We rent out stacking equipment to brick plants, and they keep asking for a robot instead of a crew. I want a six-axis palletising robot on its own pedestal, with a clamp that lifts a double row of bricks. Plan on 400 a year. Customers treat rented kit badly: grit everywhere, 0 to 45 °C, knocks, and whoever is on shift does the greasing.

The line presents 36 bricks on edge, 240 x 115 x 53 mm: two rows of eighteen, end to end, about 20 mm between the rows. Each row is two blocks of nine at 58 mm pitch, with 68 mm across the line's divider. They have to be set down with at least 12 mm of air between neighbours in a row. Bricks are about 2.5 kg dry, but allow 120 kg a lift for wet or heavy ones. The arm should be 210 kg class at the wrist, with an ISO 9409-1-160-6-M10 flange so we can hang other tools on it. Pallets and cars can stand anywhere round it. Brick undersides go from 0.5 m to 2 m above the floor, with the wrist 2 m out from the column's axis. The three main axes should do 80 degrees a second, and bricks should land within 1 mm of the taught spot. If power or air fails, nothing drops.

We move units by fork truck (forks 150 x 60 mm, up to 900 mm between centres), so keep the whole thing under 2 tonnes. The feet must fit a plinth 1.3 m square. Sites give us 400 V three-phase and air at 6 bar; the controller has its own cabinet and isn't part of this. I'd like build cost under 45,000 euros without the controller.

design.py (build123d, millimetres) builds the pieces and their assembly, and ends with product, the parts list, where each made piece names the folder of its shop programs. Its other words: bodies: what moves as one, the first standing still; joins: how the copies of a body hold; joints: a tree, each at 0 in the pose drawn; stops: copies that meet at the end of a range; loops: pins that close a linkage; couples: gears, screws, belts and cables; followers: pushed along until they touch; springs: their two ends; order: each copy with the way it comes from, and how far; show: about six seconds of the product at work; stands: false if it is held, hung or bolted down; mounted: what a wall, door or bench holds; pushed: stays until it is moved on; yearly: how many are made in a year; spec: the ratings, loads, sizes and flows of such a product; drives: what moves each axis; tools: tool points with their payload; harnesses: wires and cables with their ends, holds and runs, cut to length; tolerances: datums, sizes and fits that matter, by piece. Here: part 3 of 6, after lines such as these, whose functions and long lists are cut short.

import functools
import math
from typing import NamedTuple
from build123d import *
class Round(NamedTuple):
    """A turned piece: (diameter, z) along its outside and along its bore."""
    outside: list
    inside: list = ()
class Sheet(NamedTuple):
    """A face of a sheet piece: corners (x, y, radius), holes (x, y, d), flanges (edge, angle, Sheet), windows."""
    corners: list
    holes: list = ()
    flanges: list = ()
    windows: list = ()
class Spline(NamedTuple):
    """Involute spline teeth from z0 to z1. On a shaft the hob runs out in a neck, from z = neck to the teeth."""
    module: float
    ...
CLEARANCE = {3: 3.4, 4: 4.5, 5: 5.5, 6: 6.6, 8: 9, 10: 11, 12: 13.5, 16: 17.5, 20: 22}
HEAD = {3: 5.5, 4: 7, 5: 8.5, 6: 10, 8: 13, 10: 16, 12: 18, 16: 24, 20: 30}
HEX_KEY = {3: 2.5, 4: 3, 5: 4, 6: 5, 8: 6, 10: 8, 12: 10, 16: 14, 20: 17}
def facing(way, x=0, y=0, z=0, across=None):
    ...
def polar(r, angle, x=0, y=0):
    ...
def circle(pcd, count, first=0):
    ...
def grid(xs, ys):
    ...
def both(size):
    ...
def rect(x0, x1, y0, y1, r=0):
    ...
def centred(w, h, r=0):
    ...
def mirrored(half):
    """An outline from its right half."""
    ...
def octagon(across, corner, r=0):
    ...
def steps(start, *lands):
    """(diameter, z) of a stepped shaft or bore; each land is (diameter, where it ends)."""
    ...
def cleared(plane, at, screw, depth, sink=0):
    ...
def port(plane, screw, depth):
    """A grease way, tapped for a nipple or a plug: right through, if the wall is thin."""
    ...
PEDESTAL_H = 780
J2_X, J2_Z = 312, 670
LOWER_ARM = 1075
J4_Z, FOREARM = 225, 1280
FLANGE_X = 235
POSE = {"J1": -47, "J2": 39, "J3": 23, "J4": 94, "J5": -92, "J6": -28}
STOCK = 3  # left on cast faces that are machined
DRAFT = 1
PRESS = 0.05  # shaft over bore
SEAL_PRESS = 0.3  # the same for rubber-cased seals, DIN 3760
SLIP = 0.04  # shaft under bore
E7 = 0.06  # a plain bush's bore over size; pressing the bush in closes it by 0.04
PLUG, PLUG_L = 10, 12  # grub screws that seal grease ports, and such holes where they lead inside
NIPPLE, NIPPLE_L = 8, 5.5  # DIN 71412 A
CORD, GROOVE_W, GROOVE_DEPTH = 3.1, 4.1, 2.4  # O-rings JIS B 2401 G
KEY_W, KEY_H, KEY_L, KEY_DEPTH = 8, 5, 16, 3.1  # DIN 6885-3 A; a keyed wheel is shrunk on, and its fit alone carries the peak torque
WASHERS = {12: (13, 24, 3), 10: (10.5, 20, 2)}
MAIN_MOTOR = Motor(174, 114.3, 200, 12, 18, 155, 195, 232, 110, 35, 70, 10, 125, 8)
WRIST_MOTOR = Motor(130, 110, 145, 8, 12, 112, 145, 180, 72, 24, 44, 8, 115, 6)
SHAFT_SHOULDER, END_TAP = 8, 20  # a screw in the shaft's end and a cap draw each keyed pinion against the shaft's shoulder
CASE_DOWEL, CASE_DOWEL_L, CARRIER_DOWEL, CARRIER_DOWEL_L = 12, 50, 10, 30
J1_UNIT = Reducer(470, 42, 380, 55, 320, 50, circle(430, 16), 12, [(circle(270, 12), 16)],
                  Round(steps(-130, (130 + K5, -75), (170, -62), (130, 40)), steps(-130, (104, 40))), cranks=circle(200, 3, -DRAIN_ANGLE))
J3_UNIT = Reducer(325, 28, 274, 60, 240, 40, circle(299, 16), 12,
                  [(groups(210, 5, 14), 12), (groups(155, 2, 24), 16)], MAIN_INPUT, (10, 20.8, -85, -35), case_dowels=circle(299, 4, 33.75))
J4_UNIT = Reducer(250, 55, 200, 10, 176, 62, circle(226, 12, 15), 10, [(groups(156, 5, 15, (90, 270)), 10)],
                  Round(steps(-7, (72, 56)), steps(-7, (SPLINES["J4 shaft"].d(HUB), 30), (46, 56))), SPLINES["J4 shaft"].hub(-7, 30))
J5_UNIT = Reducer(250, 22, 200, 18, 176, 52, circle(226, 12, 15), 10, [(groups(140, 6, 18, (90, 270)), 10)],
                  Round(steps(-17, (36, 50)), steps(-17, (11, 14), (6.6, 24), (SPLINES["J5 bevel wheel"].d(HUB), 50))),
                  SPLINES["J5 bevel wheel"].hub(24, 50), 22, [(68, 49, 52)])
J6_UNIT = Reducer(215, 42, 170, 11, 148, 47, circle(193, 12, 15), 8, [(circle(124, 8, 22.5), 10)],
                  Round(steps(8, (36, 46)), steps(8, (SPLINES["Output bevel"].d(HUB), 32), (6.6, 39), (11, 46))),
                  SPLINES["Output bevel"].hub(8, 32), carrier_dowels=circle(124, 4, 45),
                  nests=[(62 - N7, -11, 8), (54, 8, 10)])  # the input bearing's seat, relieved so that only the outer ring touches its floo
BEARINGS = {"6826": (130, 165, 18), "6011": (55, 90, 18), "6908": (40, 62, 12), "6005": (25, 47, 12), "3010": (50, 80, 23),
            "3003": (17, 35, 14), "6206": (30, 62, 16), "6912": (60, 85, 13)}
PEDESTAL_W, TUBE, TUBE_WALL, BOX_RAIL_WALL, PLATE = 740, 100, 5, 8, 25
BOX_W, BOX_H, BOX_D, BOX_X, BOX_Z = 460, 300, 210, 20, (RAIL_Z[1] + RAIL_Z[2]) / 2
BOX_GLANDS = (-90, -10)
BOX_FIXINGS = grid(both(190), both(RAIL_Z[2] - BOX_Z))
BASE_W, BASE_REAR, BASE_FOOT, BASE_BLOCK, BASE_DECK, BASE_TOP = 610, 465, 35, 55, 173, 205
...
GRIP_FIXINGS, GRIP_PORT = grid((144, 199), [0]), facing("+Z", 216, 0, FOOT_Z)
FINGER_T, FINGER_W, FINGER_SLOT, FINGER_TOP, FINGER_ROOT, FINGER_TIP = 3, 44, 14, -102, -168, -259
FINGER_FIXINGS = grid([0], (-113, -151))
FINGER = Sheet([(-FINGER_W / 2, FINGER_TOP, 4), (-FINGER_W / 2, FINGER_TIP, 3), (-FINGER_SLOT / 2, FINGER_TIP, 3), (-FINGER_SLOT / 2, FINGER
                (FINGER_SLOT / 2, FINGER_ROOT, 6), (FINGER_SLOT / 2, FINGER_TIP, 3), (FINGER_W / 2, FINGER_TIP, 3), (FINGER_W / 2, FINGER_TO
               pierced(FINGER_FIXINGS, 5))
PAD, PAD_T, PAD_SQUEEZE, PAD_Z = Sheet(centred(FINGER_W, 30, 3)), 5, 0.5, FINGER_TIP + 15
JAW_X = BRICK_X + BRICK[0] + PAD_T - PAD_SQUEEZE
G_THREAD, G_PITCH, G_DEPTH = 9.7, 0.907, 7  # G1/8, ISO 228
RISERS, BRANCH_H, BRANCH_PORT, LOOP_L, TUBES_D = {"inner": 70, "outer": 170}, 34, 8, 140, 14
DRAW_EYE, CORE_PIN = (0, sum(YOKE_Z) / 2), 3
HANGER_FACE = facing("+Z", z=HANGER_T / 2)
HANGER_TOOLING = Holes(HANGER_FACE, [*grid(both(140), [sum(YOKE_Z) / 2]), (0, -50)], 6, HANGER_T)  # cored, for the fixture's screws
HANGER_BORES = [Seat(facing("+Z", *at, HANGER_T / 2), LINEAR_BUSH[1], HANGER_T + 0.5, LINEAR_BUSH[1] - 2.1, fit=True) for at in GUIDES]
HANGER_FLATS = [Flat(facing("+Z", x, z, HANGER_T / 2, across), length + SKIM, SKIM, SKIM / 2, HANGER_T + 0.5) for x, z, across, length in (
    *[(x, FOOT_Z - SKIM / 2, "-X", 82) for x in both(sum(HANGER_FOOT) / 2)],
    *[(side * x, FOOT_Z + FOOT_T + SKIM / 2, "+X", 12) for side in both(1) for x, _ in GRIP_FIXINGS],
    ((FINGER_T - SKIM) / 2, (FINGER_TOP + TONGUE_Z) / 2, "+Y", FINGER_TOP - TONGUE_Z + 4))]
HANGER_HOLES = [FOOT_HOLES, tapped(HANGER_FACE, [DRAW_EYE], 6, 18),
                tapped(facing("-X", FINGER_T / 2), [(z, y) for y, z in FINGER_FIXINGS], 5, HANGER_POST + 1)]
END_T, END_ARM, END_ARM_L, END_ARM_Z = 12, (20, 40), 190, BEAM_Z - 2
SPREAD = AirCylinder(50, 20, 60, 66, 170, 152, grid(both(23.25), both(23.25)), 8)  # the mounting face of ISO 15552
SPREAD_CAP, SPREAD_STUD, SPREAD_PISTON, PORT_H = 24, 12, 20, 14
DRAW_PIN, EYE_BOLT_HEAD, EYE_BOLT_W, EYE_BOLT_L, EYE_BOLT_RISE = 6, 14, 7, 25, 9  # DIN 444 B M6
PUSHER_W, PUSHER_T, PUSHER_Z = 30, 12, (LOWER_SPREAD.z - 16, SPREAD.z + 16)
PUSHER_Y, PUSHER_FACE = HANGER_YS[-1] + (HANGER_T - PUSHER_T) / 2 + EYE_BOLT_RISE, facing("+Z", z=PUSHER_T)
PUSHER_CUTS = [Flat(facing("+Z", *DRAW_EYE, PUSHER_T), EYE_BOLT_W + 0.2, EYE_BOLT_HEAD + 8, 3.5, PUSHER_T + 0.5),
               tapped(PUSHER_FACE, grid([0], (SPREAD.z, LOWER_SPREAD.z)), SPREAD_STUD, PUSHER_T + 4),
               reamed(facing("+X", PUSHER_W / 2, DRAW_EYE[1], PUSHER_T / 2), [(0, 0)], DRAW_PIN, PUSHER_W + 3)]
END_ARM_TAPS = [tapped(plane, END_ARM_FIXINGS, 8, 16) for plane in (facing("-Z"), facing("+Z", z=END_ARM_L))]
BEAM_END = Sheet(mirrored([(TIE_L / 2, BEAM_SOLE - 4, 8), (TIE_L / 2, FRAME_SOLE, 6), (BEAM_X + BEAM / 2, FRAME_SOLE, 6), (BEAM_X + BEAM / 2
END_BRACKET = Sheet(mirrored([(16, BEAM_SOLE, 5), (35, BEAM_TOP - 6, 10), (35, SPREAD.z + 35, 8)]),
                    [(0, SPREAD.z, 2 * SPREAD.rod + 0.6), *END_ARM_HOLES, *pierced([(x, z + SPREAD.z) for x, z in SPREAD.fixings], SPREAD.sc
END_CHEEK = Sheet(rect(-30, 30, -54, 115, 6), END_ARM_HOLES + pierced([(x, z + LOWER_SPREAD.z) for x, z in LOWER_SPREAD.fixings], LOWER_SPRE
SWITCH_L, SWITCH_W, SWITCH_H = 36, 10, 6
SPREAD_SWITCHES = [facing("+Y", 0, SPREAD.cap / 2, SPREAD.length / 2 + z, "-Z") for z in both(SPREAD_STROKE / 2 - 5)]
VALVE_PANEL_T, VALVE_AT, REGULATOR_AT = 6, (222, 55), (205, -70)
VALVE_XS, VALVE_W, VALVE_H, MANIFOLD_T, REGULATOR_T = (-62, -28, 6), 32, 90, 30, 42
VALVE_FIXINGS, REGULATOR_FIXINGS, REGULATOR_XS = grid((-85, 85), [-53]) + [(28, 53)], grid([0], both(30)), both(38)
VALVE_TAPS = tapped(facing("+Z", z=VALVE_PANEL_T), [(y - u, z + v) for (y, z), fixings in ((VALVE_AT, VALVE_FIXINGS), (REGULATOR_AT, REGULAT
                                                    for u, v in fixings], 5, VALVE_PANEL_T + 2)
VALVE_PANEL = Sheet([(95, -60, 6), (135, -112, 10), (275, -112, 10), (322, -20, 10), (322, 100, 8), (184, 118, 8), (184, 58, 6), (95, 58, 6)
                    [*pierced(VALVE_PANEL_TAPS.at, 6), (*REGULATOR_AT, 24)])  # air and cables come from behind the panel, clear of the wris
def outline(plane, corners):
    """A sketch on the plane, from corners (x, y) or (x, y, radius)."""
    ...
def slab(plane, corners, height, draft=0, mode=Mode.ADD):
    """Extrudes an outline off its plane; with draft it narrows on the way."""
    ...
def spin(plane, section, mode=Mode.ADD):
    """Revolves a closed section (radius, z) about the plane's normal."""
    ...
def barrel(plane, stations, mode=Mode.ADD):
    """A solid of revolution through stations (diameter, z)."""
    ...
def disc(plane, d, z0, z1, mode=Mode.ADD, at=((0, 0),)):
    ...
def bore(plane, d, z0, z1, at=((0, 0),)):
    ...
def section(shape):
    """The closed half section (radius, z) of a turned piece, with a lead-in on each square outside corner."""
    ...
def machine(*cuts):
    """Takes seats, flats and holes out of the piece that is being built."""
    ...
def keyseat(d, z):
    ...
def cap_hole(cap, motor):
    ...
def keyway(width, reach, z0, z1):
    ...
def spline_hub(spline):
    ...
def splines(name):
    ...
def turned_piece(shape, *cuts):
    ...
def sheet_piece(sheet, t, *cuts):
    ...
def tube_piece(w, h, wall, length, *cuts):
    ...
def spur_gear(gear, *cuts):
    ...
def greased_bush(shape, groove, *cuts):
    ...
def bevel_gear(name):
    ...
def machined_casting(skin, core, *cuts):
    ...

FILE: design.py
# ---------------------------------------------------------------- balancer

def can_skin():
    with BuildPart() as skin:
        barrel(facing("+X"), [(160, CAN_REAR), (166, CAN_REAR + 4), (240, CAN_REAR + 6, 12), (CAN_D, CAN_REAR + 48, 30), (CAN_D, CAN_FRONT + 4 + STOCK)])
        slab(facing("+X", CAN_FRONT - 30), octagon(CAN_FLANGE, CAN_CORNER, 20), 30 + STOCK)
        for way in ("+Y", "-Y"):
            barrel(facing(way), [(110, 125), (88, CAN_BOSS + STOCK)])
    return skin.part


def can_core():
    with BuildPart() as core:
        barrel(facing("+X"), [(100, CAN_REAR - 60), (100, CAN_REAR + 18), (230, CAN_REAR + 18, 8), (CAN_BORE, CAN_REAR + 50, 20), (CAN_BORE, CAN_FRONT + 60)])
    return core.part


def make_balancer_can():
    return machined_casting(can_skin(), can_core(), *CAN_CUTS)


def make_balancer_plate():
    return sheet_piece(END_PLATE, END_PLATE_T, END_PLATE_TOOLING, *END_PLATE_CUTS, GUIDE_INLET)


def make_balancer_cover():
    return sheet_piece(CAN_COVER, PANEL_T)


def make_guide_bush():
    return greased_bush(GUIDE_BUSH, GUIDE_GROOVE, GUIDE_WAY)


def make_balancer_rod():
    return turned_piece(BALANCER_ROD)


def make_spring_seat():
    return turned_piece(SPRING_SEAT)


def make_rod_eye():
    with BuildPart() as eye:
        slab(Plane.XY.offset(-EYE_W / 2), EYE_OUTLINE, EYE_W)
        machine(*EYE_CUTS)
    return eye.part


def coil(name):
    wire, outside, _, _ = SPRINGS[name]
    return make_ring(outside - 2 * wire, outside, SPRING_L)


def make_outer_spring():
    return coil("Outer spring")


def make_middle_spring():
    return coil("Middle spring")


def make_inner_spring():
    return coil("Inner spring")


def pivot_pin(shape, fixings, feed, cross_hole):
    with BuildPart() as pin:
        spin(Plane.XY, section(shape))
        machine(fixings, feed, cross_hole)
        spin(feed.plane.offset(-feed.depth), [(0, 0), (feed.d / 2, 0), (0, -0.3 * feed.d)], Mode.SUBTRACT)  # the drill's point
    return pin.part


def make_trunnion():
    return pivot_pin(TRUNNION, TRUNNION_HOLES, *TRUNNION_WAYS)


def make_crank_pin():
    return pivot_pin(CRANK_PIN, CRANK_PIN_HOLES, *CRANK_PIN_WAYS)


# ---------------------------------------------------------------- lower arm

def arm_loft(rows, wall=0):
    """The box beam through its rows; its sides fall away from the parting at x = 0."""
    sections, r = [], ARM_EDGE - wall
    for z, back, front, inner, outer in rows:
        back, front, inner, outer = back + wall, front - wall, inner + wall, outer - wall
        lean = front * math.tan(math.radians(1.2 * DRAFT))
        sections.append(outline(Plane.XY.offset(z), [(back, inner + lean, r), (0, inner), (front, inner + lean, r),
                                                     (front, outer - lean, r), (0, outer), (back, outer - lean, r)]))
    loft(sections)


def arm_skin():
    hub, head = facing("+Y"), facing("+Y", z=LOWER_ARM)
    with BuildPart() as skin:
        arm_loft(ARM_SHIN)
        arm_loft(ARM_THIGH)
        barrel(hub, [(HUB_D, HUB_IN - STOCK), (HUB_D, HUB_OUT, 14)])
        barrel(head, [(HEAD_D, HEAD_IN - STOCK), (HEAD_D, ARM_FACE + 2, 12)])
        for y in (BALANCER_Y - EAR_IN, BALANCER_Y + EAR_OUT + STOCK):
            slab(facing("-Y", 0, y), [(-150, -95), (-150, 95), (-CRANK - 44, 36, 40), (-CRANK - 44, -36, 40)], EAR_OUT - EAR_IN + (STOCK if y > BALANCER_Y else 0))
        slab(facing("-Y", 0, 196), [polar(213, 38), (*polar(286, 38), 6), (*polar(288, 45), 60), (*polar(305, 64), 6), polar(213, 64)], 180)  # stop ledge
        slab(facing("-Y", 0, 196), [polar(170, 38), polar(220, 38), polar(220, 64), polar(170, 64)], 134)
        lug = [(stop * Pos(x, 0)).position for stop, side in zip(ELBOW_STOPS, (-1, 1)) for x in both(28 * side)]
        slab(facing("-Y", 0, ELBOW_Y + 3), [(corner.X, corner.Z) for corner in lug], -80)
        slab(ARM_COVER_AT.offset(STOCK), centred(226, 150, 10), -10)
        spin(head.offset(ARM_FACE), rect(41, 51, -2, 5, 2))
        for boss in ARM_BOSSES:
            barrel(boss, [(44, -14), (34, 0, 2)])
        for pad in ARM_CLAMPS:
            slab(pad.offset(STOCK), centred(62, 126, 10), -26)
        for pad in ARM_TIE_PADS:
            slab(pad, centred(46, 22, 8), -24)
    return skin.part


def arm_core():
    hub, head = facing("+Y"), facing("+Y", 0, 0, LOWER_ARM, "-Z")
    with BuildPart() as shoulder:
        barrel(hub, [(300, 100, 10), (312, 300)])
        for angle in (0, 120, 240):
            pad = [(*polar(r, angle + turn), 10) for r, turn in ((68, -28), (170, -44), (190, 0), (170, 44), (68, 28))]
            slab(hub.offset(90), pad, HUB_FLOOR - 90, mode=Mode.SUBTRACT)
        spin(hub, rect(126, 174, 74, HUB_FLOOR - 16, 8))
    with BuildPart() as elbow:
        spin(head, [(58, HEAD_FLOOR, 4), (128, HEAD_FLOOR, 6), (134, ARM_FACE + 10), (52, ARM_FACE + 10)])
        for angle in (60, 180, 300):
            slab(Plane(head.location * Rot(0, 0, angle)).offset(HEAD_FLOOR - 5), rect(40, 150, -12, 12), 21, mode=Mode.SUBTRACT)
    with BuildPart() as trough:
        slab(TROUGH_FLOOR.offset(-ARM_WALL), centred(WINDOW_L + 2 * ARM_WALL, WINDOW_W + 2 * ARM_WALL, WINDOW_R + ARM_WALL), 100)
        fillet(trough.edges().group_by(Axis.Y)[0], ARM_WALL)
    with BuildPart() as window:
        slab(TROUGH_FLOOR, centred(WINDOW_L, WINDOW_W, WINDOW_R), 80)
        fillet(window.edges().group_by(Axis.Y)[0], TROUGH_FILLET)
        disc(TROUGH_FLOOR, TROUGH_OPENING, -2 * ARM_WALL, ARM_WALL, at=[(cut.plane.origin.Z - TROUGH_FLOOR.origin.Z, 0) for cut in ARM_TOOLING])
    with BuildPart() as core:
        arm_loft([(100, -130, 168, 58, 232), *ARM_SHIN[2:]], ARM_WALL)
        bore(hub, 336, 0, 300)
        arm_loft([*ARM_THIGH[:3], (860, -120, 118, 194, 325), (935, -134, 132, 220, 322)], ARM_WALL)
        add(trough.part, mode=Mode.SUBTRACT)
        fillet(core.edges(Select.NEW), TROUGH_FILLET)
        add(window.part)
        add(shoulder.part)
        add(elbow.part)
        spin(head, rect(118, 161, 226, HEAD_FLOOR - 16, 8))
        slab(facing("-Y", 0, 182), [(*polar(r, angle), 8) for r, angle in ((224, 42), (272, 41), (284, 61), (224, 60))], 182)
        barrel(hub, [(104, HUB_IN - 10), (100, 78, 6)])
        barrel(head, [(120, HEAD_IN - 10), (116, 293, 10)])
    return core.part


def make_lower_arm():
    return machined_casting(arm_skin(), arm_core(), *GREASE_PORTS, *ARM_TOOLING, *ARM_CUTS)


def make_arm_cover():
    return sheet_piece(ARM_COVER, PANEL_T)


def make_cable_strap():
    return sheet_piece(CABLE_STRAP, STRAP_T)


# ---------------------------------------------------------------- elbow and forearm

def elbow_skin():
    parting = facing("-Y", 0, ELBOW_Y - 20)
    box = [(GEAR_ROOM_X + 2, ELBOW_CHIN - 12, 20), (244, ELBOW_CHIN, 30), (244, 60, 20), (258, 85, 20), (258, ELBOW_TOP, 14), (GEAR_ROOM_X + 2, ELBOW_TOP, 8)]
    web = [(20, -166), (200, ELBOW_CHIN - 2), (200, 70), (20, 70)]
    low, high = ELBOW_STOP_FACES
    flank = [(60, 60), polar(150, low), (*polar(286, low), 14), (250, 312, 14), (150, 312, 14), (112, 196, 70), (20, 164)]
    gusset = [(20, -100), (170, -100), (170, GUSSET_TOP), (100, GUSSET_TOP, 30), (20, 150)]
    ear = [polar(150, high), (-30, 160), (-156, 172, 6), (*polar(232, high), 3)]
    with BuildPart() as gearbox:
        slab(parting, box, 2 * ELBOW_Y - 20, DRAFT)
        slab(parting, box, -20, DRAFT)
    with BuildPart() as haunch:
        slab(Plane.XY.offset(HAUNCH_Z), HAUNCH, HAUNCH_H)
        fillet([edge for edge in haunch.edges().filter_by(Plane.XY) if edge.center().X < GEAR_ROOM_X + 10 and edge.center().Y < GUSSET_IN], 6)
    with BuildPart() as skin:
        add(gearbox.part)
        slab(parting, web, 24, DRAFT)
        slab(parting, web, -14, DRAFT)
        slab(parting, gusset, parting.origin.Y - GUSSET_IN, DRAFT)
        slab(parting, gusset, -18, DRAFT)
        add(haunch.part)
        slab(facing("-Y", 0, GUSSET_IN - 2), [(62, 162, 6), (146, 162, 12), (146, 78, 20)], GUSSET_IN - FLANK_IN, 2, Mode.SUBTRACT)
        slab(facing("-Y", 0, ELBOW_Y + 1), rect(186, 222, -88, 80, 14), 6, 20, Mode.SUBTRACT)  # leaves a rib along the chin's edge
        slab(facing("-Y", 0, FLANK_IN), flank, FLANK_IN - FLANK_OUT, DRAFT)
        slab(parting, ear, parting.origin.Y - FLANK_OUT, DRAFT)
        slab(parting, ear, 10, DRAFT)
        barrel(facing("+Y"), [(250, J3_Y - MOTOR_SETBACK + 2, 10), (DRUM_D - 2, 95, 14), (DRUM_D, ELBOW_Y - 20), (DRUM_D - 3, J3_Y + STOCK)])
        slab(facing("-Y", 0, 90), centred(180, 180, 12), 90 - J3_Y + MOTOR_SETBACK + STOCK, DRAFT)
        slab(facing("+X", GEAR_ROOM_X - STOCK, 0, J4_Z), GEAR_ROOM_LAND, 20)
        disc(facing("+X", 0, 0, J4_Z), 275, 240, FOREARM_X + STOCK)
        slab(ELBOW_PANEL_AT.offset(STOCK), centred(150, 110, 10), -16)
        disc(Plane.XY, 26, ELBOW_TOP - 10, HOOD_TOP, at=HOOD_FIXINGS)
        disc(HOOD_SIDE_TAPS.plane, 26, -14, 0, at=HOOD_SIDE_TAPS.at)
        barrel(facing("+Y"), [(104, 60), (107, J3_Y - 61), (J3_UNIT.pilot - 11, J3_Y - 61), (J3_UNIT.pilot - 7, J3_Y + 5)], Mode.SUBTRACT)
    return skin.part

def elbow_core():
    with BuildPart() as core:
        slab(facing("+X", GEAR_ROOM_X - 10, 0, J4_Z), GEAR_ROOM_MOUTH, GEAR_ROOM_END - GEAR_ROOM_X + 10)
        slab(facing("+X", GEAR_ROOM_X + 28), rect(-120, 120, ELBOW_CHIN + 18, 72, 20), 54)
        slab(facing("+X", GEAR_ROOM_X + 28), rect(-115, 115, 92, J4_Z, 20), 66)
        disc(facing("+X", 0, 0, J4_Z), 250, GEAR_ROOM_END - 20, GEAR_ROOM_END)
        disc(facing("+X", 0, 0, J4_Z), 152, 240, FOREARM_X + 10)
        slab(facing("+X", GEAR_ROOM_X - 10), rect(-75, 45, ELBOW_CHIN + 18, 0, 40), 40)
        slab(ELBOW_PANEL_AT.offset(10), centred(104, 64, 12), -40)
    return core.part


def make_elbow_housing():
    return machined_casting(elbow_skin(), elbow_core(), *ELBOW_CUTS)


def make_motor_plate():
    return sheet_piece(Sheet(MOTOR_PLATE), MOTOR_PLATE_T, *MOTOR_PLATE_CUTS, *MOTOR_PLATE_TAPS, PLATE_DOWELS)


def make_elbow_hood():
    return sheet_piece(ELBOW_HOOD, HOOD_T)


def make_elbow_panel():
    return sheet_piece(ELBOW_PANEL, PANEL_T)


def make_elbow_bracket():
    return sheet_piece(ELBOW_BRACKET, BRACKET_T, ELBOW_CLAMP_TAPS)


def forearm_skin():
    with BuildPart() as skin:
        barrel(facing("+X"), FOREARM_SKIN)
        for side, x in [*grid(["+Z"], CLIP_X), ("-Z", ROOT_CLIP_X)]:
            barrel(facing(side, x), [(40, 60), (30, CLIP_Z, 2)])
        barrel(J4_INLET.plane, [(24, -12), (20, 0, 1)])
    return skin.part


def forearm_core():
    with BuildPart() as core:
        barrel(facing("+X"), FOREARM_CORE)
    return core.part


def make_forearm():
    return machined_casting(forearm_skin(), forearm_core(), FOREARM_TOOLING, FOREARM_SPOT_FACE, *FOREARM_ROOT, RETAINER_TAPS, FOREARM_HOLES, *FOREARM_CUTS)


def drive_shaft(axis):
    with BuildPart() as shaft:
        spin(Plane.XY, section(SHAFTS[axis]))
        machine(keyseat(*SHAFT_KEYS[axis]))
        splines(f"{axis} shaft")
    return shaft.part


def make_j4_shaft():
    return drive_shaft("J4")


def make_j5_shaft():
    return drive_shaft("J5")


def make_j6_shaft():
    return drive_shaft("J6")


def make_j4_wheel():
    return spur_gear(WHEELS["J4"], CIRCLIP_GROOVES["J4"])


def make_j5_wheel():
    return spur_gear(WHEELS["J5"], CIRCLIP_GROOVES["J5"])


def make_j6_wheel():
    return spur_gear(WHEELS["J6"])


def make_j4_pinion():
    return spur_gear(PINIONS["J4"])


def make_j5_pinion():
    return spur_gear(PINIONS["J5"])


def make_j6_pinion():
    return spur_gear(PINIONS["J6"])


def make_pinion_cap():
    return turned_piece(PINION_CAP, cap_hole(PINION_CAP, WRIST_MOTOR))


def make_pinion_pin():
    return turned_piece(PINION_PIN)


# ---------------------------------------------------------------- wrist

def wrist_skin():
    with BuildPart() as skin:
        barrel(facing("+X"), [(196, WRIST_REAR - 7), (196, WRIST_COLLAR + STOCK, 6), (124, WRIST_COLLAR + STOCK, 5),
                              (120, -130), (NECK_D - 2, -100), (NECK_D - 2, 0)])
        barrel(facing("+Y"), [(190, WRIST_SIDE - 7), (190, -55, 5), (NECK_D + 2, -54, 6), (NECK_D + 2, WRIST_END + STOCK)])
    return skin.part


def wrist_core():
    with BuildPart() as core:
        barrel(facing("+X"), [(94, WRIST_REAR - 60), (94, -47), (82, -42), (82, -18, 6)])
        barrel(facing("+Y"), [(72, WRIST_SIDE - 50), (72, 30, 5), (50, 30), (50, WRIST_END + 45)])
    return core.part


def make_wrist_body():
    return machined_casting(wrist_skin(), wrist_core(), WRIST_SPOT_FACE, *WRIST_CUTS)


def saddle_section(y, half, shoulder, back, waist):
    front = J6_X + STOCK
    return outline(facing("+Y", 0, y, across="+Z"), mirrored([(waist, back, 16), (half, shoulder, 16), (half, front)]))


def tilt_skin():
    ring, front = facing("+Y", 0, RING_OUT - STOCK, across="+Z"), J6_X + STOCK
    with BuildPart() as skin:
        with BuildSketch(ring) as cheek:
            Circle(TILT_RING / 2)
            add(outline(Plane.XY, mirrored([(TILT_NECK, 0), (TILT_NECK, front, 14)])))
            fillet([v for v in cheek.vertices() if 1 < v.Y < TILT_RING / 2], 50)
        extrude(amount=RING_IN - RING_OUT + STOCK)
        fillet(skin.edges().group_by(Axis.Y)[-1], 6)
        loft([saddle_section(*row) for row in TILT_SADDLE])
        barrel(facing("+X"), [(J6_UNIT.d + 4, J6_X - 12, 5), (J6_UNIT.d + 4, front)])
        with BuildPart() as side_room:
            slab(facing("+Y", 0, LEG_IN), LEG_OUTLINE, LEG_OUT + STOCK - LEG_IN)
            fillet(side_room.edges().group_by(Axis.Y)[0], 8)
        bore(facing("+Y"), J5_UNIT.pilot - 8, RING_OUT - 5, RING_IN + 1)
    return skin.part


def tilt_core():
    with BuildPart() as core:
        barrel(facing("+X"), [(50, CROSS_X - 1, 8), (136, 152, 8), (136, J6_X + 20)])
        slab(facing("+Y", 0, 8, across="+Z"), rect(-80, 80, 100, J6_X - 9), 80, mode=Mode.SUBTRACT)
        barrel(facing("+X"), [(50, CROSS_X), (50, J6_X + 20)])
        barrel(facing("+Y", CROSS_X), [(48, 13), (48, LEG_OUT)])
        slab(facing("+Y", 56, LEG_FLOOR + STOCK), centred(194, 82, 40), 40)
        disc(facing("+Y"), JOURNAL_SEAL[1] - 2 * STOCK, LEG_IN - 10, LEG_OUT)
    return core.part


def make_tilt_housing():
    return machined_casting(tilt_skin(), tilt_core(), *TILT_CUTS)


def make_j5_bevel_pinion():
    return bevel_gear("J5 bevel pinion")


def make_j5_bevel_wheel():
    return bevel_gear("J5 bevel wheel")


def make_j6_bevel_pinion():
    return bevel_gear("J6 bevel pinion")


def make_cross_bevel():
    return bevel_gear("Cross bevel")


def make_output_bevel():
    return bevel_gear("Output bevel")


def make_quill():
    return turned_piece(QUILL)


def make_journal():
    return turned_piece(JOURNAL)


def make_side_gear():
    return spur_gear(SIDE_GEAR)


def make_idler():
    return spur_gear(IDLER)


def make_idler_pin():
    return turned_piece(IDLER_PIN)


def make_side_cover():
    return sheet_piece(SIDE_COVER, SIDE_COVER_T, SIDE_COVER_SEAT)


def make_j5_cover():
    return turned_piece(J5_COVER, *J5_COVER_CUTS, J5_INLET)


def make_tool_flange():
    return turned_piece(TOOL_FLANGE, TOOL_FLANGE_TOOLING, *TOOL_FLANGE_CUTS, TOOL_FLANGE_DOWELS)


# ---------------------------------------------------------------- brick clamp

def make_adapter():
    return sheet_piece(ADAPTER, ADAPTER_T, ADAPTER_TOOLING, VALVE_PANEL_TAPS, *ADAPTER_CUTS)


def make_centring_ring():
    return turned_piece(CENTRING_RING)


def make_beam():
    return tube_piece(BEAM, BEAM, BEAM_WALL, BEAM_L)


def make_strut():
    return tube_piece(BEAM, BEAM, STRUT_WALL, STRUT_L, HOSE_CLIP_TAP)


def make_beam_tie():
    return tube_piece(BEAM, BEAM, BEAM_WALL, TIE_L)


def make_beam_end():
    return sheet_piece(BEAM_END, FRAME_T, GUIDE_HOLES)


def make_guide_stay():
    return sheet_piece(GUIDE_STAY, FRAME_T, GUIDE_HOLE)


def make_end_bracket():
    return sheet_piece(END_BRACKET, END_T)


def make_end_arm():
    with BuildPart() as arm:
        slab(Plane.XY, centred(*END_ARM), END_ARM_L)
        machine(*END_ARM_TAPS)
    return arm.part


def make_end_cheek():
    return sheet_piece(END_CHEEK, END_T)


def make_pusher():
    with BuildPart() as pusher:
        slab(Plane.XY, rect(*both(PUSHER_W / 2), *PUSHER_Z), PUSHER_T)
        machine(*PUSHER_CUTS)
    return pusher.part


def make_valve_panel():
    return sheet_piece(VALVE_PANEL, VALVE_PANEL_T, VALVE_TAPS)


def hanger_bays():
    """The hollows in one side of a hanger, between its rims, ribs, eyes and bosses."""
    (leg_in, leg_out), (sole, top), rim = HANGER_LEG, YOKE_Z, HANGER_RIM
    floor, (upper, lower) = FOOT_Z + FOOT_T, (z for _, z in FINGER_FIXINGS)
    with BuildSketch(mode=Mode.PRIVATE) as bays:
        add(outline(Plane.XY, mirrored([(HANGER_POST - rim, floor), (HANGER_POST - rim, sole + rim), (leg_in + rim, sole + rim), (leg_in + rim, floor),
                                        (leg_out - rim, floor), (leg_out - rim, top - 14), (leg_out - 14, top - rim)])))
        for z0, z1 in ((upper + 3, FOOT_Z), (lower + 3, upper - 3)):
            add(outline(Plane.XY, rect(FINGER_T / 2 + HANGER_RIB, HANGER_POST - rim, z0, z1)))
        with Locations(*GUIDES):
            Circle(HANGER_EYE / 2 - 1, mode=Mode.SUBTRACT)
        for at, angle in zip((DRAW_EYE, *HANGER_TOOLING.at), (90, 90, 90, 0)):
            with Locations(at):
                Circle(5.5 if at in HANGER_TOOLING.at else 5, mode=Mode.SUBTRACT)
                Rectangle(top - sole - rim, HANGER_RIB, angle, mode=Mode.SUBTRACT)
        with Locations((0, sole + rim - HANGER_RIB / 2), (0, (sole + floor) / 2 + 6)):
            Rectangle(2 * leg_out, HANGER_RIB, mode=Mode.SUBTRACT)
        fillet(bays.vertices(), 2)
    with BuildPart(mode=Mode.PRIVATE) as hollows:
        extrude([-face for face in (HANGER_FACE * bays.sketch).faces()], (HANGER_T - HANGER_WEB) / 2, taper=INNER_DRAFT)
        fillet(hollows.edges().group_by(Axis.Z)[0], 1)
    return hollows.part


def hanger_slide():
    """The side core for the two holes in the tongue."""
    with BuildPart(mode=Mode.PRIVATE) as slide:
        for y, z in FINGER_FIXINGS:
            barrel(facing("+X", 0, z, y), [(CORE_PIN, 0), (CORE_PIN + 1.2, HANGER_POST + 5)])
        slab(facing("+X", HANGER_POST + 5), rect(TONGUE_Z - 4, FINGER_TOP, -6, 6), HANGER_FOOT[1] + 20)
    return slide.part


def hanger_casting():
    """A portal of I section, with a post that goes on below its tie as a tongue. The die parts at z = 0."""
    (leg_in, leg_out), (heel, toe), (sole, top), half = HANGER_LEG, HANGER_FOOT, YOKE_Z, HANGER_T / 2
    tie, instep, crest = FOOT_Z + 1.5, FOOT_Z + FOOT_T + 1, GUIDE_Z + HANGER_EYE / 2
    side = [(heel - 6, tie, 3), (heel, FOOT_Z - DIE_STOCK, 3), (toe, FOOT_Z - DIE_STOCK, 1.5), (toe, instep, 1.5), (leg_out, instep, 2.5), (leg_out, top, 20)]
    tongue = [(FINGER_T / 2 - DIE_STOCK, tie, 3), (FINGER_T / 2 - DIE_STOCK, TONGUE_Z, 1.5), (HANGER_POST, TONGUE_Z, 1.5), (HANGER_POST, tie, 3)]
    slot = [(x - LINK_X, z, r) for x, z, r in mirrored([(LINK_SLOT / 2, crest, 1.5), (LINK_SLOT / 2, LINK_Z - LINK_SLOT / 2, 3.5)])]

    def cone(d, spots, height, draft, mode):
        for at in spots:
            barrel(facing("+Z", *at), [(d, 0), (d + 2 * height * math.tan(math.radians(draft)), height)], mode)

    with BuildPart() as casting:
        slab(Plane.XY, tongue + mirrored(side), half, OUTER_DRAFT)
        cone(HANGER_EYE, GUIDES, half, -OUTER_DRAFT, Mode.ADD)
        slab(Plane.XY, [(-BEAM_X + 8, top - 2), (BEAM_X - 8, top - 2), (BEAM_X - 16, crest, 8), *slot, (-BEAM_X + 16, crest, 8)], HANGER_WEB / 2, OUTER_DRAFT)
        grown = half * math.tan(math.radians(INNER_DRAFT))
        for x0, x1 in ((HANGER_POST, leg_in), (-leg_in, -HANGER_POST)):
            slab(HANGER_FACE, rect(x0 - grown, x1 + grown, instep - grown, sole + grown, 3.5), -half, INNER_DRAFT, Mode.SUBTRACT)
        add(hanger_bays(), mode=Mode.SUBTRACT)
        for d, spots, height in ((HANGER_BORES[0].cored, GUIDES, half), (CORE_PIN, [DRAW_EYE], half),
                                 (HANGER_TOOLING.d - 1, HANGER_TOOLING.at, half), (CLEARANCE[6], [(LINK_X, LINK_Z)], HANGER_WEB)):
            cone(d, spots, height, INNER_DRAFT, Mode.SUBTRACT)
        mirror(about=Plane.XY)
        add(hanger_slide(), mode=Mode.SUBTRACT)
    return casting.part


def make_hanger():
    return machined_casting(hanger_casting(), None, *HANGER_BORES, *HANGER_FLATS, *HANGER_HOLES)


def make_link_pin():
    d, z0, z1 = LINK_GROOVE
    with BuildPart() as pin:
        spin(Plane.XY, section(LINK_PIN))
        spin(Plane.XY, rect(d / 2, LINK_D, z0, z1), Mode.SUBTRACT)
        machine(LINK_TAP, LINK_HOLE)
    return pin.part


def make_finger():
    return sheet_piece(FINGER, FINGER_T)  # gripping bends an outer finger 3.5; drawn straight


def make_grip_pad():
    return sheet_piece(PAD, PAD_T)


# ---------------------------------------------------------------- bought parts

@functools.cache
def make_screw(size, length):
    with BuildPart() as screw:
        barrel(Plane.XY, steps(-length, (size, 0), (HEAD[size], size)))
        with BuildSketch(Plane.XY.offset(size)):
            RegularPolygon(HEX_KEY[size] / 2, 6, major_radius=False)
        extrude(amount=-0.55 * size, mode=Mode.SUBTRACT)
    return screw.part


def make_grub_screw(size, length):
    with BuildPart() as screw:
        barrel(Plane.XY, [(size - 2, 0), (size, 1), (size, length)])
        with BuildSketch(Plane.XY.offset(length)):
            RegularPolygon(size / 4, 6, major_radius=False)
        extrude(amount=-size / 2, mode=Mode.SUBTRACT)
    return screw.part


@functools.cache
def make_ring(inside, outside, width):
    with BuildPart() as ring:
        spin(Plane.XY, rect(inside / 2, outside / 2, 0, width))
    return ring.part


def make_seal(inside, outside, width):
    return make_ring(inside - SLIP, outside + SEAL_PRESS, width)


def make_pivot_bush(d, length):
    with BuildPart() as bush:
        spin(Plane.XY, section(Round(steps(0, (d + 8 + PRESS, length)), steps(0, (d + E7, length)))))
        bore(Plane.XY.offset(length / 2), d + 2, -1.5, 1.5)
    return bush.part


def make_grease_nipple():
    with BuildPart() as nipple:
        barrel(Plane.XY, [(NIPPLE, -NIPPLE_L), (NIPPLE, 3), (4.5, 4.5), (4.5, 5.5), (6.5, 7), (6.5, 8), (4.5, 9.5)])
        with BuildSketch():
            RegularPolygon(4.5, 6, major_radius=False)
        extrude(amount=3)
        bore(Plane.XY, 2.5, -NIPPLE_L, 9.5)
    return nipple.part


def make_shim(d):
    return make_ring(d + 0.1, SHIMS[d], SHIM_T)


def make_circlip(axis):
    (_, t, lug, back), d = CIRCLIPS[axis], CIRCLIP_GROOVES[axis].d
    with BuildPart() as clip:
        disc(Plane.XY, d, -t, 0)
        bore(Plane.XY, d - 2 * lug, -t, 0)
        with BuildSketch():
            with Locations((back / 4, 0)):
                Circle(d / 2 - 0.75 * back)
            add(outline(Plane.XY, [(0, 0), *[polar(d, angle) for angle in both(32)]]), mode=Mode.SUBTRACT)
        extrude(amount=-t, mode=Mode.SUBTRACT)
        slab(Plane.XY, [(0, 0), *[polar(d, angle) for angle in both(16)]], -t, mode=Mode.SUBTRACT)
        bore(Plane.XY, 2.5, -t, 0, [polar(d / 2 - lug + 2.5, angle) for angle in both(24)])
    return clip.part


def ball_track(name):
    """The radius of a bearing's row of balls, and of one ball."""
    inside, outside, _ = BEARINGS[name]
    return (inside + outside) / 4, (outside - inside) / 8


def bearing_ring(name, outer):
    (inside, outside, width), (row, ball) = BEARINGS[name], ball_track(name)
    with BuildPart() as ring:
        spin(Plane.XY, rect(row + 0.05, outside / 2, 0, width) if outer else rect(inside / 2, row, 0, width))
        with Locations((0, 0, width / 2)):
            Torus(row, ball + 0.05, mode=Mode.SUBTRACT)
    return ring.part


def make_balls(name):
    row, ball = ball_track(name)
    with BuildPart() as cage:
        with Locations((0, 0, BEARINGS[name][2] / 2)):
            Cylinder(row + ball / 2, 1)
            Cylinder(row - ball / 2, 1, mode=Mode.SUBTRACT)
            with PolarLocations(row, round(1.5 * row / ball), 10):
                Sphere(ball)
    return cage.part


def make_inner_ring(name):
    return bearing_ring(name, False)


def make_outer_ring(name):
    return bearing_ring(name, True)


@functools.cache
def make_key():
    with BuildPart() as key:
        with BuildSketch(Plane.XY.offset(-KEY_DEPTH)):
            SlotOverall(KEY_L, KEY_W)
        extrude(amount=KEY_H)
    return key.part


@functools.cache
def make_nut(size, across, height):
    with BuildPart() as nut:
        with BuildSketch():
            RegularPolygon(across / 2, 6, major_radius=False)
            Circle(size / 2, mode=Mode.SUBTRACT)
        extrude(amount=height)
    return nut.part


def power_socket(motor):
    """The mouth of a motor's power socket: on the side of the large ones, on the back of the small ones."""
    if motor is MAIN_MOTOR:
        return facing("+Y", 0, motor.square / 2 + 14, 25 - motor.stator)
    return facing("-Z", 0, motor.square / 2 - 14, -motor.brake - 6)


def encoder_socket(motor):
    if motor is MAIN_MOTOR:
        return facing("+Y", 0, motor.cap / 2 + 10, 18 - motor.length)
    return facing("-Z", 0, 0, -motor.length - 4)


@functools.cache
def make_motor(motor):
    with BuildPart() as stator:
        slab(Plane.XY, octagon(motor.square, 6), -motor.flange)
        slab(Plane.XY, octagon(motor.square, 0.3 * motor.square, 4), -motor.stator)
        disc(Plane.XY, motor.pilot - SLIP, 0, 5)
        if motor is MAIN_MOTOR:
            disc(power_socket(motor), 40, -16, 0)
        barrel(Plane.XY, steps(-motor.stator, (2 * motor.shaft, 14 - motor.stator), (motor.square / 2 + 2, -24), (2 * motor.shaft, -10), (motor.shaft + 8.1, 5)), Mode.SUBTRACT)
        track = (motor.o_ring + CORD) / 2
        spin(Plane.XY, rect(track - GROOVE_W / 2, track + GROOVE_W / 2, -GROOVE_DEPTH, 0), Mode.SUBTRACT)
        bore(Plane.XY, CLEARANCE[motor.screw], -motor.flange, 0, circle(motor.pcd, 4, 45))
    return stator.part


@functools.cache
def make_rotor(motor):
    with BuildPart() as rotor:
        barrel(Plane.XY, steps(-motor.brake - 15, (10, 5 - motor.brake), (motor.shaft, 14.1 - motor.stator), (motor.square / 2, -24.1),
                               (motor.shaft, -9), (motor.shaft + 8, SHAFT_SHOULDER), (motor.shaft, motor.reach)))
        slab(Plane.XY.offset(motor.reach - 2), rect(0, motor.shaft / 2 + 3, -motor.key / 2, motor.key / 2), -0.6 * motor.reach)
        bore(Plane.XY, motor.end_screw, motor.reach - END_TAP, motor.reach)
    return rotor.part


def make_o_ring(motor):
    with BuildPart() as ring:
        with Locations((0, 0, -GROOVE_DEPTH / 2)):
            Torus((motor.o_ring + CORD) / 2, CORD / 2)
    return ring.part


def make_motor_bearing(motor):
    return make_ring(motor.shaft + 0.05, 2 * motor.shaft - 0.05, 14)


@functools.cache
def make_brake(motor):
    with BuildPart() as brake:
        slab(Plane.XY.offset(-motor.stator), octagon(motor.square - 2, 0.3 * motor.square, 4), motor.stator - motor.brake)
        if motor is WRIST_MOTOR:
            disc(power_socket(motor), 22, -8, 0)
        bore(Plane.XY, motor.shaft + 1, -motor.brake, -motor.stator)
    return brake.part


@functools.cache
def make_encoder(motor):
    with BuildPart() as encoder:
        slab(Plane.XY.offset(-motor.brake), octagon(motor.cap, motor.cap / 4, 6), motor.brake - motor.length)
        fillet(encoder.faces().sort_by(Axis.Z)[0].edges(), 4)
        disc(encoder_socket(motor), 16, -12, 0)
        bore(Plane.XY, 11, -motor.brake - 16, -motor.brake)
    return encoder.part


def raceway(unit):
    """A reducer's main bearings: bore, outside, width, and where the two stand."""
    width = round(unit.d / 20)
    return unit.carrier - 8, unit.carrier + 14, width, (4 - unit.back, unit.flange + unit.nose - 9 - width)


def case_holes(unit):
    sink = unit.screw + 1 if unit not in (J1_UNIT, J5_UNIT) else 0
    holes = cleared(Plane.XY.offset(unit.flange), unit.ring, unit.screw, unit.flange, sink)
    return holes._replace(d=unit.screw) if unit is J1_UNIT else holes


def case_outlet(unit):
    """A wrist reducer's grease outlet, between its main bearings."""
    _, outside, width, (rear, front) = raceway(unit)
    return port(Plane(Rot(0, 0, -60) * facing("+X", unit.d / 2, 0, (rear + width + front) / 2).location), PLUG, (unit.d - outside) / 2 + 1)

def make_reducer_case(unit):
    lands = [(unit.pilot - SLIP, 0), (unit.d, unit.flange)] + ([(unit.pilot - SLIP, unit.flange + unit.nose)] if unit.nose else [])
    with BuildPart() as case:
        spin(Plane.XY, section(Round(steps(-unit.back, *lands), steps(-unit.back, (raceway(unit)[1], lands[-1][1])))))
        machine(case_holes(unit))
        if unit.case_dowels:
            bore(Plane.XY, CASE_DOWEL, 0, unit.flange, unit.case_dowels)
        if unit in (J4_UNIT, J5_UNIT, J6_UNIT):
            machine(case_outlet(unit))
        if unit is J5_UNIT:  # the case turns, and a bridge steadies the input gear's tail
            slab(facing("-Z", z=-unit.back), centred(24, unit.pilot - 4), 2.8)
            bore(facing("-Z", z=-unit.back), raceway(unit)[1], 0, 0.3)
            bore(facing("-Z", z=-unit.back), 12, 0, 3)
    return case.part


def make_reducer_carrier(unit):
    waist, _, width, (rear, front) = raceway(unit)
    with BuildPart() as carrier:
        spin(Plane.XY, section(Round(steps(-unit.back, (unit.carrier, rear - 0.05), (waist - 0.1, front + width + 0.05), (unit.carrier - SLIP, unit.out)),
                                     steps(-unit.back, (unit.gear.outside[-1][0] + 0.1, unit.out)))))
        for nest in unit.nests:
            bore(Plane.XY, *nest)
        if unit.carrier_dowels:
            bore(Plane.XY, CARRIER_DOWEL, unit.out - CARRIER_DOWEL_L / 2, unit.out, unit.carrier_dowels)
        if unit.cranks:
            bore(Plane.XY, 30, -unit.back, unit.out, unit.cranks)
        if unit is J4_UNIT:  # two lips locate the input gear, so that the shaft can float in it
            spin(Plane.XY, rect(33, 40, -unit.back, unit.gear.outside[0][1] - 0.1))
            spin(Plane.XY, rect(33, 40, unit.gear.outside[-1][1] + 0.1, unit.out))
        if unit is J5_UNIT:
            machine(J5_CARRIER_HOLES)
        for at, screw in unit.taps:
            bore(Plane.XY, screw, unit.out - 2 * screw, unit.out, at)
    return carrier.part


def make_reducer_input(unit):
    with BuildPart() as gear:
        spin(Plane.XY, section(unit.gear))
        if isinstance(unit.drive, Spline):
            spline_hub(unit.drive)
        elif unit.drive:
            keyway(*unit.drive)
        else:
            bore(Plane.XY, 8, -75, -62, CENTRE_GEAR_HOLES.at)
    return gear.part


def make_main_bearing(unit):
    return make_ring(*raceway(unit)[:3])


def make_lip_seal(unit):
    return make_ring(unit.carrier, raceway(unit)[1], 7)


def make_flange_cap():
    return turned_piece(Round(steps(0, (60 + SEAL_PRESS, 8)), steps(0, (54, 6))))


def make_dowel(d, length):
    return turned_piece(Round([(d - 2, 0), (d, 1), (d, length - 1), (d - 2, length)]))


def make_buffer(d, stud):
    with BuildPart() as buffer:
        barrel(Plane.XY, [(stud, -1.5 * stud), (stud, 0), (d, 0), (d - 2, BUFFER_H, 4)])
    return buffer.part


def make_jack_screw():
    with BuildPart() as screw:
        disc(Plane.XY, 20, -PLATE, 190)
        with Locations(Pos(0, 0, 212) * Rot(90, 0, 0)):
            Torus(27, 8)
    return screw.part


def make_junction_box():
    with BuildPart() as box:
        slab(Plane.XY, centred(BOX_W, BOX_H, 4), BOX_D - 20)
        slab(Plane.XY.offset(1.5), centred(BOX_W - 3, BOX_H - 3, 3), BOX_D, mode=Mode.SUBTRACT)
        bore(Plane.XY, 9, 0, 2, BOX_FIXINGS)
        slab(facing("-X", -BOX_W / 2, 50, 110), centred(110, 60, 6), 40)
        disc(facing("-Y", 0, -BOX_H / 2, 110), 30, 0, 22, at=grid(BOX_GLANDS, [0]))
    return box.part


def make_box_door():
    with BuildPart() as door:
        slab(Plane.XY, centred(BOX_W, BOX_H, 4), 20)
        fillet(door.faces().sort_by(Axis.Z)[-1].edges(), 3)
        slab(Plane.XY, centred(BOX_W - 3, BOX_H - 3, 3), 17, mode=Mode.SUBTRACT)
        disc(Plane.XY, 28, 20, 25, at=[(50 - BOX_W / 2, 0)])
        slab(facing("+Z", 50 - BOX_W / 2, 0, 25), centred(6, 22, 2), 10)
    return door.part


def make_panel_socket(name):
    _, cut, pitch = SOCKETS[name]
    with BuildPart() as socket:
        slab(Plane.XY, centred(pitch + 10, 43, 4), 6)
        slab(Plane.XY.offset(-12), centred(cut - 1, SOCKET_W - 1, 3), 40)
        bore(Plane.XY, 4, 0, 6, SOCKET_FIXINGS[name])
    return socket.part


def make_battery_box():
    with BuildPart() as box:
        slab(Plane.XY, centred(78, 102, 5), 8)
        slab(Plane.XY.offset(-68), centred(73, 75, 4), 84)
        bore(Plane.XY, 4, 0, 8, BATTERY_FIXINGS)
    return box.part


@functools.cache
def make_bulkhead(thread):
    with BuildPart() as union:
        add(make_nut(thread - 8, thread + 4, 7))
        spin(Plane.XY, rect(thread / 2 - 6, thread / 2, -16, 18))
    return union.part


def make_spacer():
    with BuildPart() as spacer:
        add(make_nut(3, 5.5, BASE_DECK + 2 - BOARD_Z))
        disc(Plane.XY, 3, 10, 31)
    return spacer.part


def make_tie_post():
    with BuildPart() as post:
        add(make_nut(6, 10, TIE_POST_L))
        disc(Plane.XY, 6, -10, TIE_POST_L - 12)
    return post.part


def make_shoulder_screw():
    with BuildPart() as screw:
        barrel(Plane.XY, steps(-22, (16, 0), (20 - SLIP, SWING_T + 0.2), (30, SWING_T + 14)))
        with BuildSketch(Plane.XY.offset(SWING_T + 14)):
            RegularPolygon(5, 6, major_radius=False)
        extrude(amount=-8, mode=Mode.SUBTRACT)
    return screw.part


def make_cable_bush(d):
    with BuildPart() as bush:
        slab(Plane.XY, rect(*both(BUSH_W / 2), -BUSH_W / 2 - BUSH_SQUEEZE, BUSH_W / 2, 3), BUSH_L)
        for z in (-3, BUSH_L):
            slab(Plane.XY.offset(z), rect(-BUSH_W / 2 - 2, BUSH_W / 2 + 2, -BUSH_W / 2, BUSH_W / 2 + 2, 4), 3)
        bore(Plane.XY, d, -3, BUSH_L + 3)
    return bush.part


@functools.cache
def make_hose_clip(d):
    with BuildPart() as clip:
        barrel(Plane.XY, steps(-10, (8, 0), (18, CLIP_RISE)))
        disc(facing("+X", z=CLIP_RISE + d / 2), d + 12, -12, 12)
        bore(facing("+X", z=CLIP_RISE + d / 2), d, -12, 12)
    return clip.part


def make_trumpet_clip():
    throat = facing("-X", -12, 0, TRUMPET_Z)
    with BuildPart() as clip:
        barrel(Plane.XY, steps(-10, (8, 0), (18, TRUMPET_Z - HOSE_D / 2)))
        disc(throat, HOSE_D + 12, -24, 0)
        bore(throat, HOSE_D, -24, 0)
        with BuildSketch(Plane(throat.origin, x_dir=throat.x_dir, z_dir=-throat.y_dir)):
            with BuildLine():
                arcs = [CenterArc((HOSE_D / 2 + 1 + TRUMPET_R, 0), r, 180, -TRUMPET_SWEEP) for r in (TRUMPET_R, TRUMPET_R - 3)]
                for end in (0, 1):
                    Line(*[arc @ end for arc in arcs])
            make_face()
        revolve(axis=Axis(throat.origin, throat.z_dir))
    return clip.part


def make_guide_rod():
    with BuildPart() as rod:
        disc(Plane.XY, GUIDE_D - SLIP, 0, GUIDE_L)
        chamfer(rod.edges().filter_by(GeomType.CIRCLE), 1)
        barrel(Plane.XY, steps(0, (10, 25), (15.6, GUIDE_L - 25), (10, GUIDE_L)), Mode.SUBTRACT)
    return rod.part


def make_linear_bush():
    d, outside, length = LINEAR_BUSH
    return turned_piece(Round(steps(-length / 2, (outside + PRESS, length / 2)), steps(-length / 2, (d + E7, length / 2))))


def make_eye_bolt():
    with BuildPart() as eye_bolt:
        disc(facing("+X"), EYE_BOLT_HEAD, *both(EYE_BOLT_W / 2))
        disc(Plane.XY, DRAW_PIN, -EYE_BOLT_L, 0)
        bore(facing("+X"), DRAW_PIN + 0.04, *both(EYE_BOLT_W))
    return eye_bolt.part


def cylinder_ports(unit):
    """The middles of the swivel fittings on a cylinder's front and rear caps."""
    return [(0, unit.cap / 2 + PORT_H, z) for z in (SPREAD_CAP / 2, unit.length - SPREAD_CAP / 2)]


def make_spread_cylinder(unit):
    chamber = (unit.length - SPREAD_STROKE - SPREAD_PISTON) / 2
    with BuildPart() as cylinder:
        for z in (0, unit.length - SPREAD_CAP):
            slab(Plane.XY.offset(z), centred(unit.cap, unit.cap, 8), SPREAD_CAP)
        barrel(Plane.XY, steps(-END_T, (2 * unit.rod, 0), (unit.barrel, unit.length)))
        for _, y, z in cylinder_ports(unit):
            barrel(facing("+Y", z=z), [(16, unit.cap / 2), (16, y + 8, 3)])
        if unit is SPREAD:
            slab(Plane.XY, rect(-7, 7, unit.bore / 2, unit.cap / 2), unit.length)
            for seat in SPREAD_SWITCHES:
                bore(seat, 3, -5, 0)
        barrel(Plane.XY, steps(-END_T, (unit.rod + 0.1, chamber), (unit.bore, unit.length - chamber)), Mode.SUBTRACT)
        for z in (0, unit.length - 16):
            bore(Plane.XY, unit.screw, z, z + 16, unit.fixings)
    return cylinder.part


def make_spread_rod(unit, face):
    shoulder, piston = PUSHER_Y + PUSHER_T - face, (unit.length - SPREAD_STROKE - SPREAD_PISTON) / 2
    with BuildPart() as rod:
        barrel(Plane.XY, steps(shoulder - PUSHER_T, (SPREAD_STUD, shoulder), (unit.rod, piston), (unit.bore - 0.1, piston + SPREAD_PISTON)))
        for x in both(unit.rod / 2):  # spanner flats
            slab(facing("+Z", x, 0, shoulder + 2), centred(3, unit.rod), 8, mode=Mode.SUBTRACT)
    return rod.part


def make_cylinder_switch():
    with BuildPart() as switch:
        slab(Plane.XY, centred(SWITCH_L, SWITCH_W, 2), SWITCH_H)
        bore(Plane.XY, CLEARANCE[3], 0, SWITCH_H)
    return switch.part


def make_grip_cylinder():
    axis, (rear, front) = facing("+X", z=GRIP_Z), GRIP_X
    with BuildPart() as cylinder:
        slab(axis.offset(rear), centred(GRIP_W, GRIP_H, 3), front - rear)
        for y, z in grid(both(GRIP_W / 2), both(15)):  # the profile's grooves
            slab(facing("+X", rear, y, GRIP_Z + z), centred(8, 5), front - rear, mode=Mode.SUBTRACT)
        barrel(axis, steps(GRIP_CHAMBER, (GRIP_BORE, GRIP_CHAMBER + GRIP_STROKE + GRIP_PISTON), (GRIP_ROD + 0.1, front)), Mode.SUBTRACT)
        bore(axis, GRIP_ROD + SLIP, rear, front, GRIP_GUIDES)
        bore(Plane.XY.offset(FOOT_Z), 6, -9, 0, GRIP_FIXINGS)
        bore(GRIP_PORT, G_THREAD, -G_DEPTH - 1, 0)
    return cylinder.part


def make_grip_slide():
    axis, piston = facing("+X", z=GRIP_Z), GRIP_CHAMBER + GRIP_STROKE - JAW_OPENING
    with BuildPart() as slide:
        slab(axis.offset(JAW_X), centred(GRIP_W - 4, GRIP_H - 4, 3), -GRIP_PLATE)
        barrel(axis, steps(piston, (GRIP_BORE - 0.1, piston + GRIP_PISTON), (GRIP_ROD, JAW_X - GRIP_PLATE)))
        disc(axis, GRIP_ROD, GRIP_X[0] - JAW_OPENING, JAW_X - GRIP_PLATE, at=GRIP_GUIDES)
        bore(facing("+X", JAW_X), 5, -GRIP_PLATE, 0, FINGER_FIXINGS)
    return slide.part


def make_riser(row):
    return make_ring(6, G_THREAD, RISERS[row])


def make_branch_fitting():
    outlets = grid(both(BRANCH_PORT), [0])
    with BuildPart() as fitting:
        with BuildSketch():
            RegularPolygon(7, 6, major_radius=False)
        extrude(amount=10)
        for z, width in ((10, 13), (20, 2 * BRANCH_PORT + 12)):
            with BuildSketch(Plane.XY.offset(z)):
                SlotOverall(width, 12)
        loft()
        disc(Plane.XY, 11, 20, BRANCH_H, at=outlets)
        bore(Plane.XY, 4, 20, BRANCH_H, outlets)
        bore(Plane.XY, G_THREAD, 0, G_DEPTH + 1)
    return fitting.part


def make_tube_plug():
    with BuildPart() as plug:
        barrel(Plane.XY, [(4 + PRESS, -12), (4 + PRESS, 0), (8, 0), (8, 12, 2)])
    return plug.part


def make_valve_island():
    coils = facing("+Y", 0, VALVE_H / 2, MANIFOLD_T + 18)
    with BuildPart() as island:
        slab(Plane.XY, [(-100, -61, 4), (100, -61, 4), (100, 61), (16, 61, 4), (16, 0), (-100, 0)], 6)
        slab(Plane.XY, rect(-100, 100, *both(VALVE_H / 2), 4), MANIFOLD_T)
        slab(Plane.XY, rect(34, 100, -25, 80, 4), 52)  # the input block
        for x in VALVE_XS:
            slab(facing("+Z", x, 0, MANIFOLD_T), centred(VALVE_W, VALVE_H, 3), 34)
        for x, y in grid(VALVE_XS, both(8)):
            slab(coils, rect(x - 12, x + 12, y - 7, y + 7, 3), 42)
        bore(Plane.XY, CLEARANCE[5], 0, 6, VALVE_FIXINGS)
    return island.part


def make_regulator():
    with BuildPart() as regulator:
        slab(Plane.XY, centred(20, 76, 4), 6)
        slab(Plane.XY, centred(2 * REGULATOR_XS[1], 32), 36)
        for x in REGULATOR_XS:
            slab(facing("+Z", x), centred(54, 50, 6), REGULATOR_T)
            barrel(facing("+Y", x, 0, 21), [(28, 25), (28, 31), (36, 31), (34, 56, 4)])
            bore(facing("+Z", x, 0, REGULATOR_T), G_THREAD, -G_DEPTH - 1, 0)
        bore(Plane.XY, CLEARANCE[5], 0, 6, REGULATOR_FIXINGS)
    return regulator.part


def make_gauge():
    with BuildPart() as gauge:
        barrel(Plane.XY, [*steps(-G_DEPTH, (G_THREAD, 0), (14, 4)), (50, 4, 3), (50, 22, 1), (44, 22), (44, 20)])
    return gauge.part


def make_brick():
    with BuildPart() as brick:
        Box(*BRICK, align=(Align.MIN, Align.CENTER, Align.MIN))
    return brick.part


# ---------------------------------------------------------------- where the copies stand

def on(frame, *where, **across):
    return frame * facing(*where, **across).location


def up(z):
    return Pos(0, 0, z)


def turn(angle):
    return Rot(0, 0, angle)


def point(frame, x=0, y=0, z=0):
    return [round(v, 3) for v in (frame * Pos(x, y, z)).position]


def way(frame, x=0, y=0, z=0):
    return [round(v, 6) for v in ((frame * Pos(x, y, z)).position - frame.position).normalized()]


def meshed(place, teeth, other, other_teeth, bevel=False):
    """A gear's place, turned so that its teeth enter those of the other gear."""
    contact = place.position + (Plane(place).z_dir + Plane(other).z_dir if bevel else (other.position - place.position) / 2)
    mine, theirs = (math.degrees(math.atan2(v.Y, v.X)) for v in (Plane(p).to_local_coords(contact) for p in (place, other)))
    return place * turn((mine + (theirs * other_teeth - 180) / teeth) % (360 / teeth))


FLOOR, FLIP = Location(), Rot(180, 0, 0)
BASE = up(PEDESTAL_H) * turn(-90)
TURRET = BASE * turn(POSE["J1"])
ARM = TURRET * Pos(J2_X, 0, J2_Z) * Rot(0, POSE["J2"], 0)
ELBOW = ARM * up(LOWER_ARM) * Rot(0, POSE["J3"], 0)
TUBE_AXIS = ELBOW * up(J4_Z)
WRIST = TUBE_AXIS * Pos(FOREARM, 0) * Rot(POSE["J4"], 0, 0)
TILT = WRIST * Rot(0, POSE["J5"], 0)
FLANGE = TILT * Pos(FLANGE_X, 0) * Rot(POSE["J6"], 0, 0)
CLAMP = FLANGE * Pos(CLAMP_X, 0)
BALANCER = TURRET * Pos(TRUNNION_X, BALANCER_Y, TRUNNION_Z) * Rot(0, -BALANCER_TILT, 0)
ROD = BALANCER * Pos(BALANCER_REACH, 0)

PLACES, BODIES, SCREWS = {}, {}, {}


def stand(body, name, *places):
    for place in places:
        PLACES.setdefault(name, []).append(place)
        BODIES.setdefault(body, []).append(f"{name}-{len(PLACES[name])}")


def fasten(body, name, size, length, face, at=((0, 0),)):
    SCREWS[name] = size, length
    stand(body, name, *[face * Pos(*spot) for spot in at])


def bolt(body, name, length, frame, holes):
    fasten(body, name, holes.screw, length, frame * holes.plane.location * up(-holes.sink), holes.at)


def washered(body, name, size, length, face, at):
    stand(body, f"{name} washer", *[face * Pos(*spot) for spot in at])
    fasten(body, f"{name} screw", size, length, face * up(WASHERS[size][2]), at)


def grease(body, frame, *ports):
    """Shuts each port with a nipple or a flush plug, by its thread."""
    for cut in ports:
        place = frame * cut.plane.location
        stand(body, *(("Grease nipple", place) if cut.screw == NIPPLE else ("Port plug", place * up(-PLUG_L - 1))))


def bearing(size, housing, shaft, place, cage=None):
    stand(housing, f"Bearing {size} outer ring", place)
    stand(cage or shaft, f"Bearing {size} balls", place)
    stand(shaft, f"Bearing {size} inner ring", place)
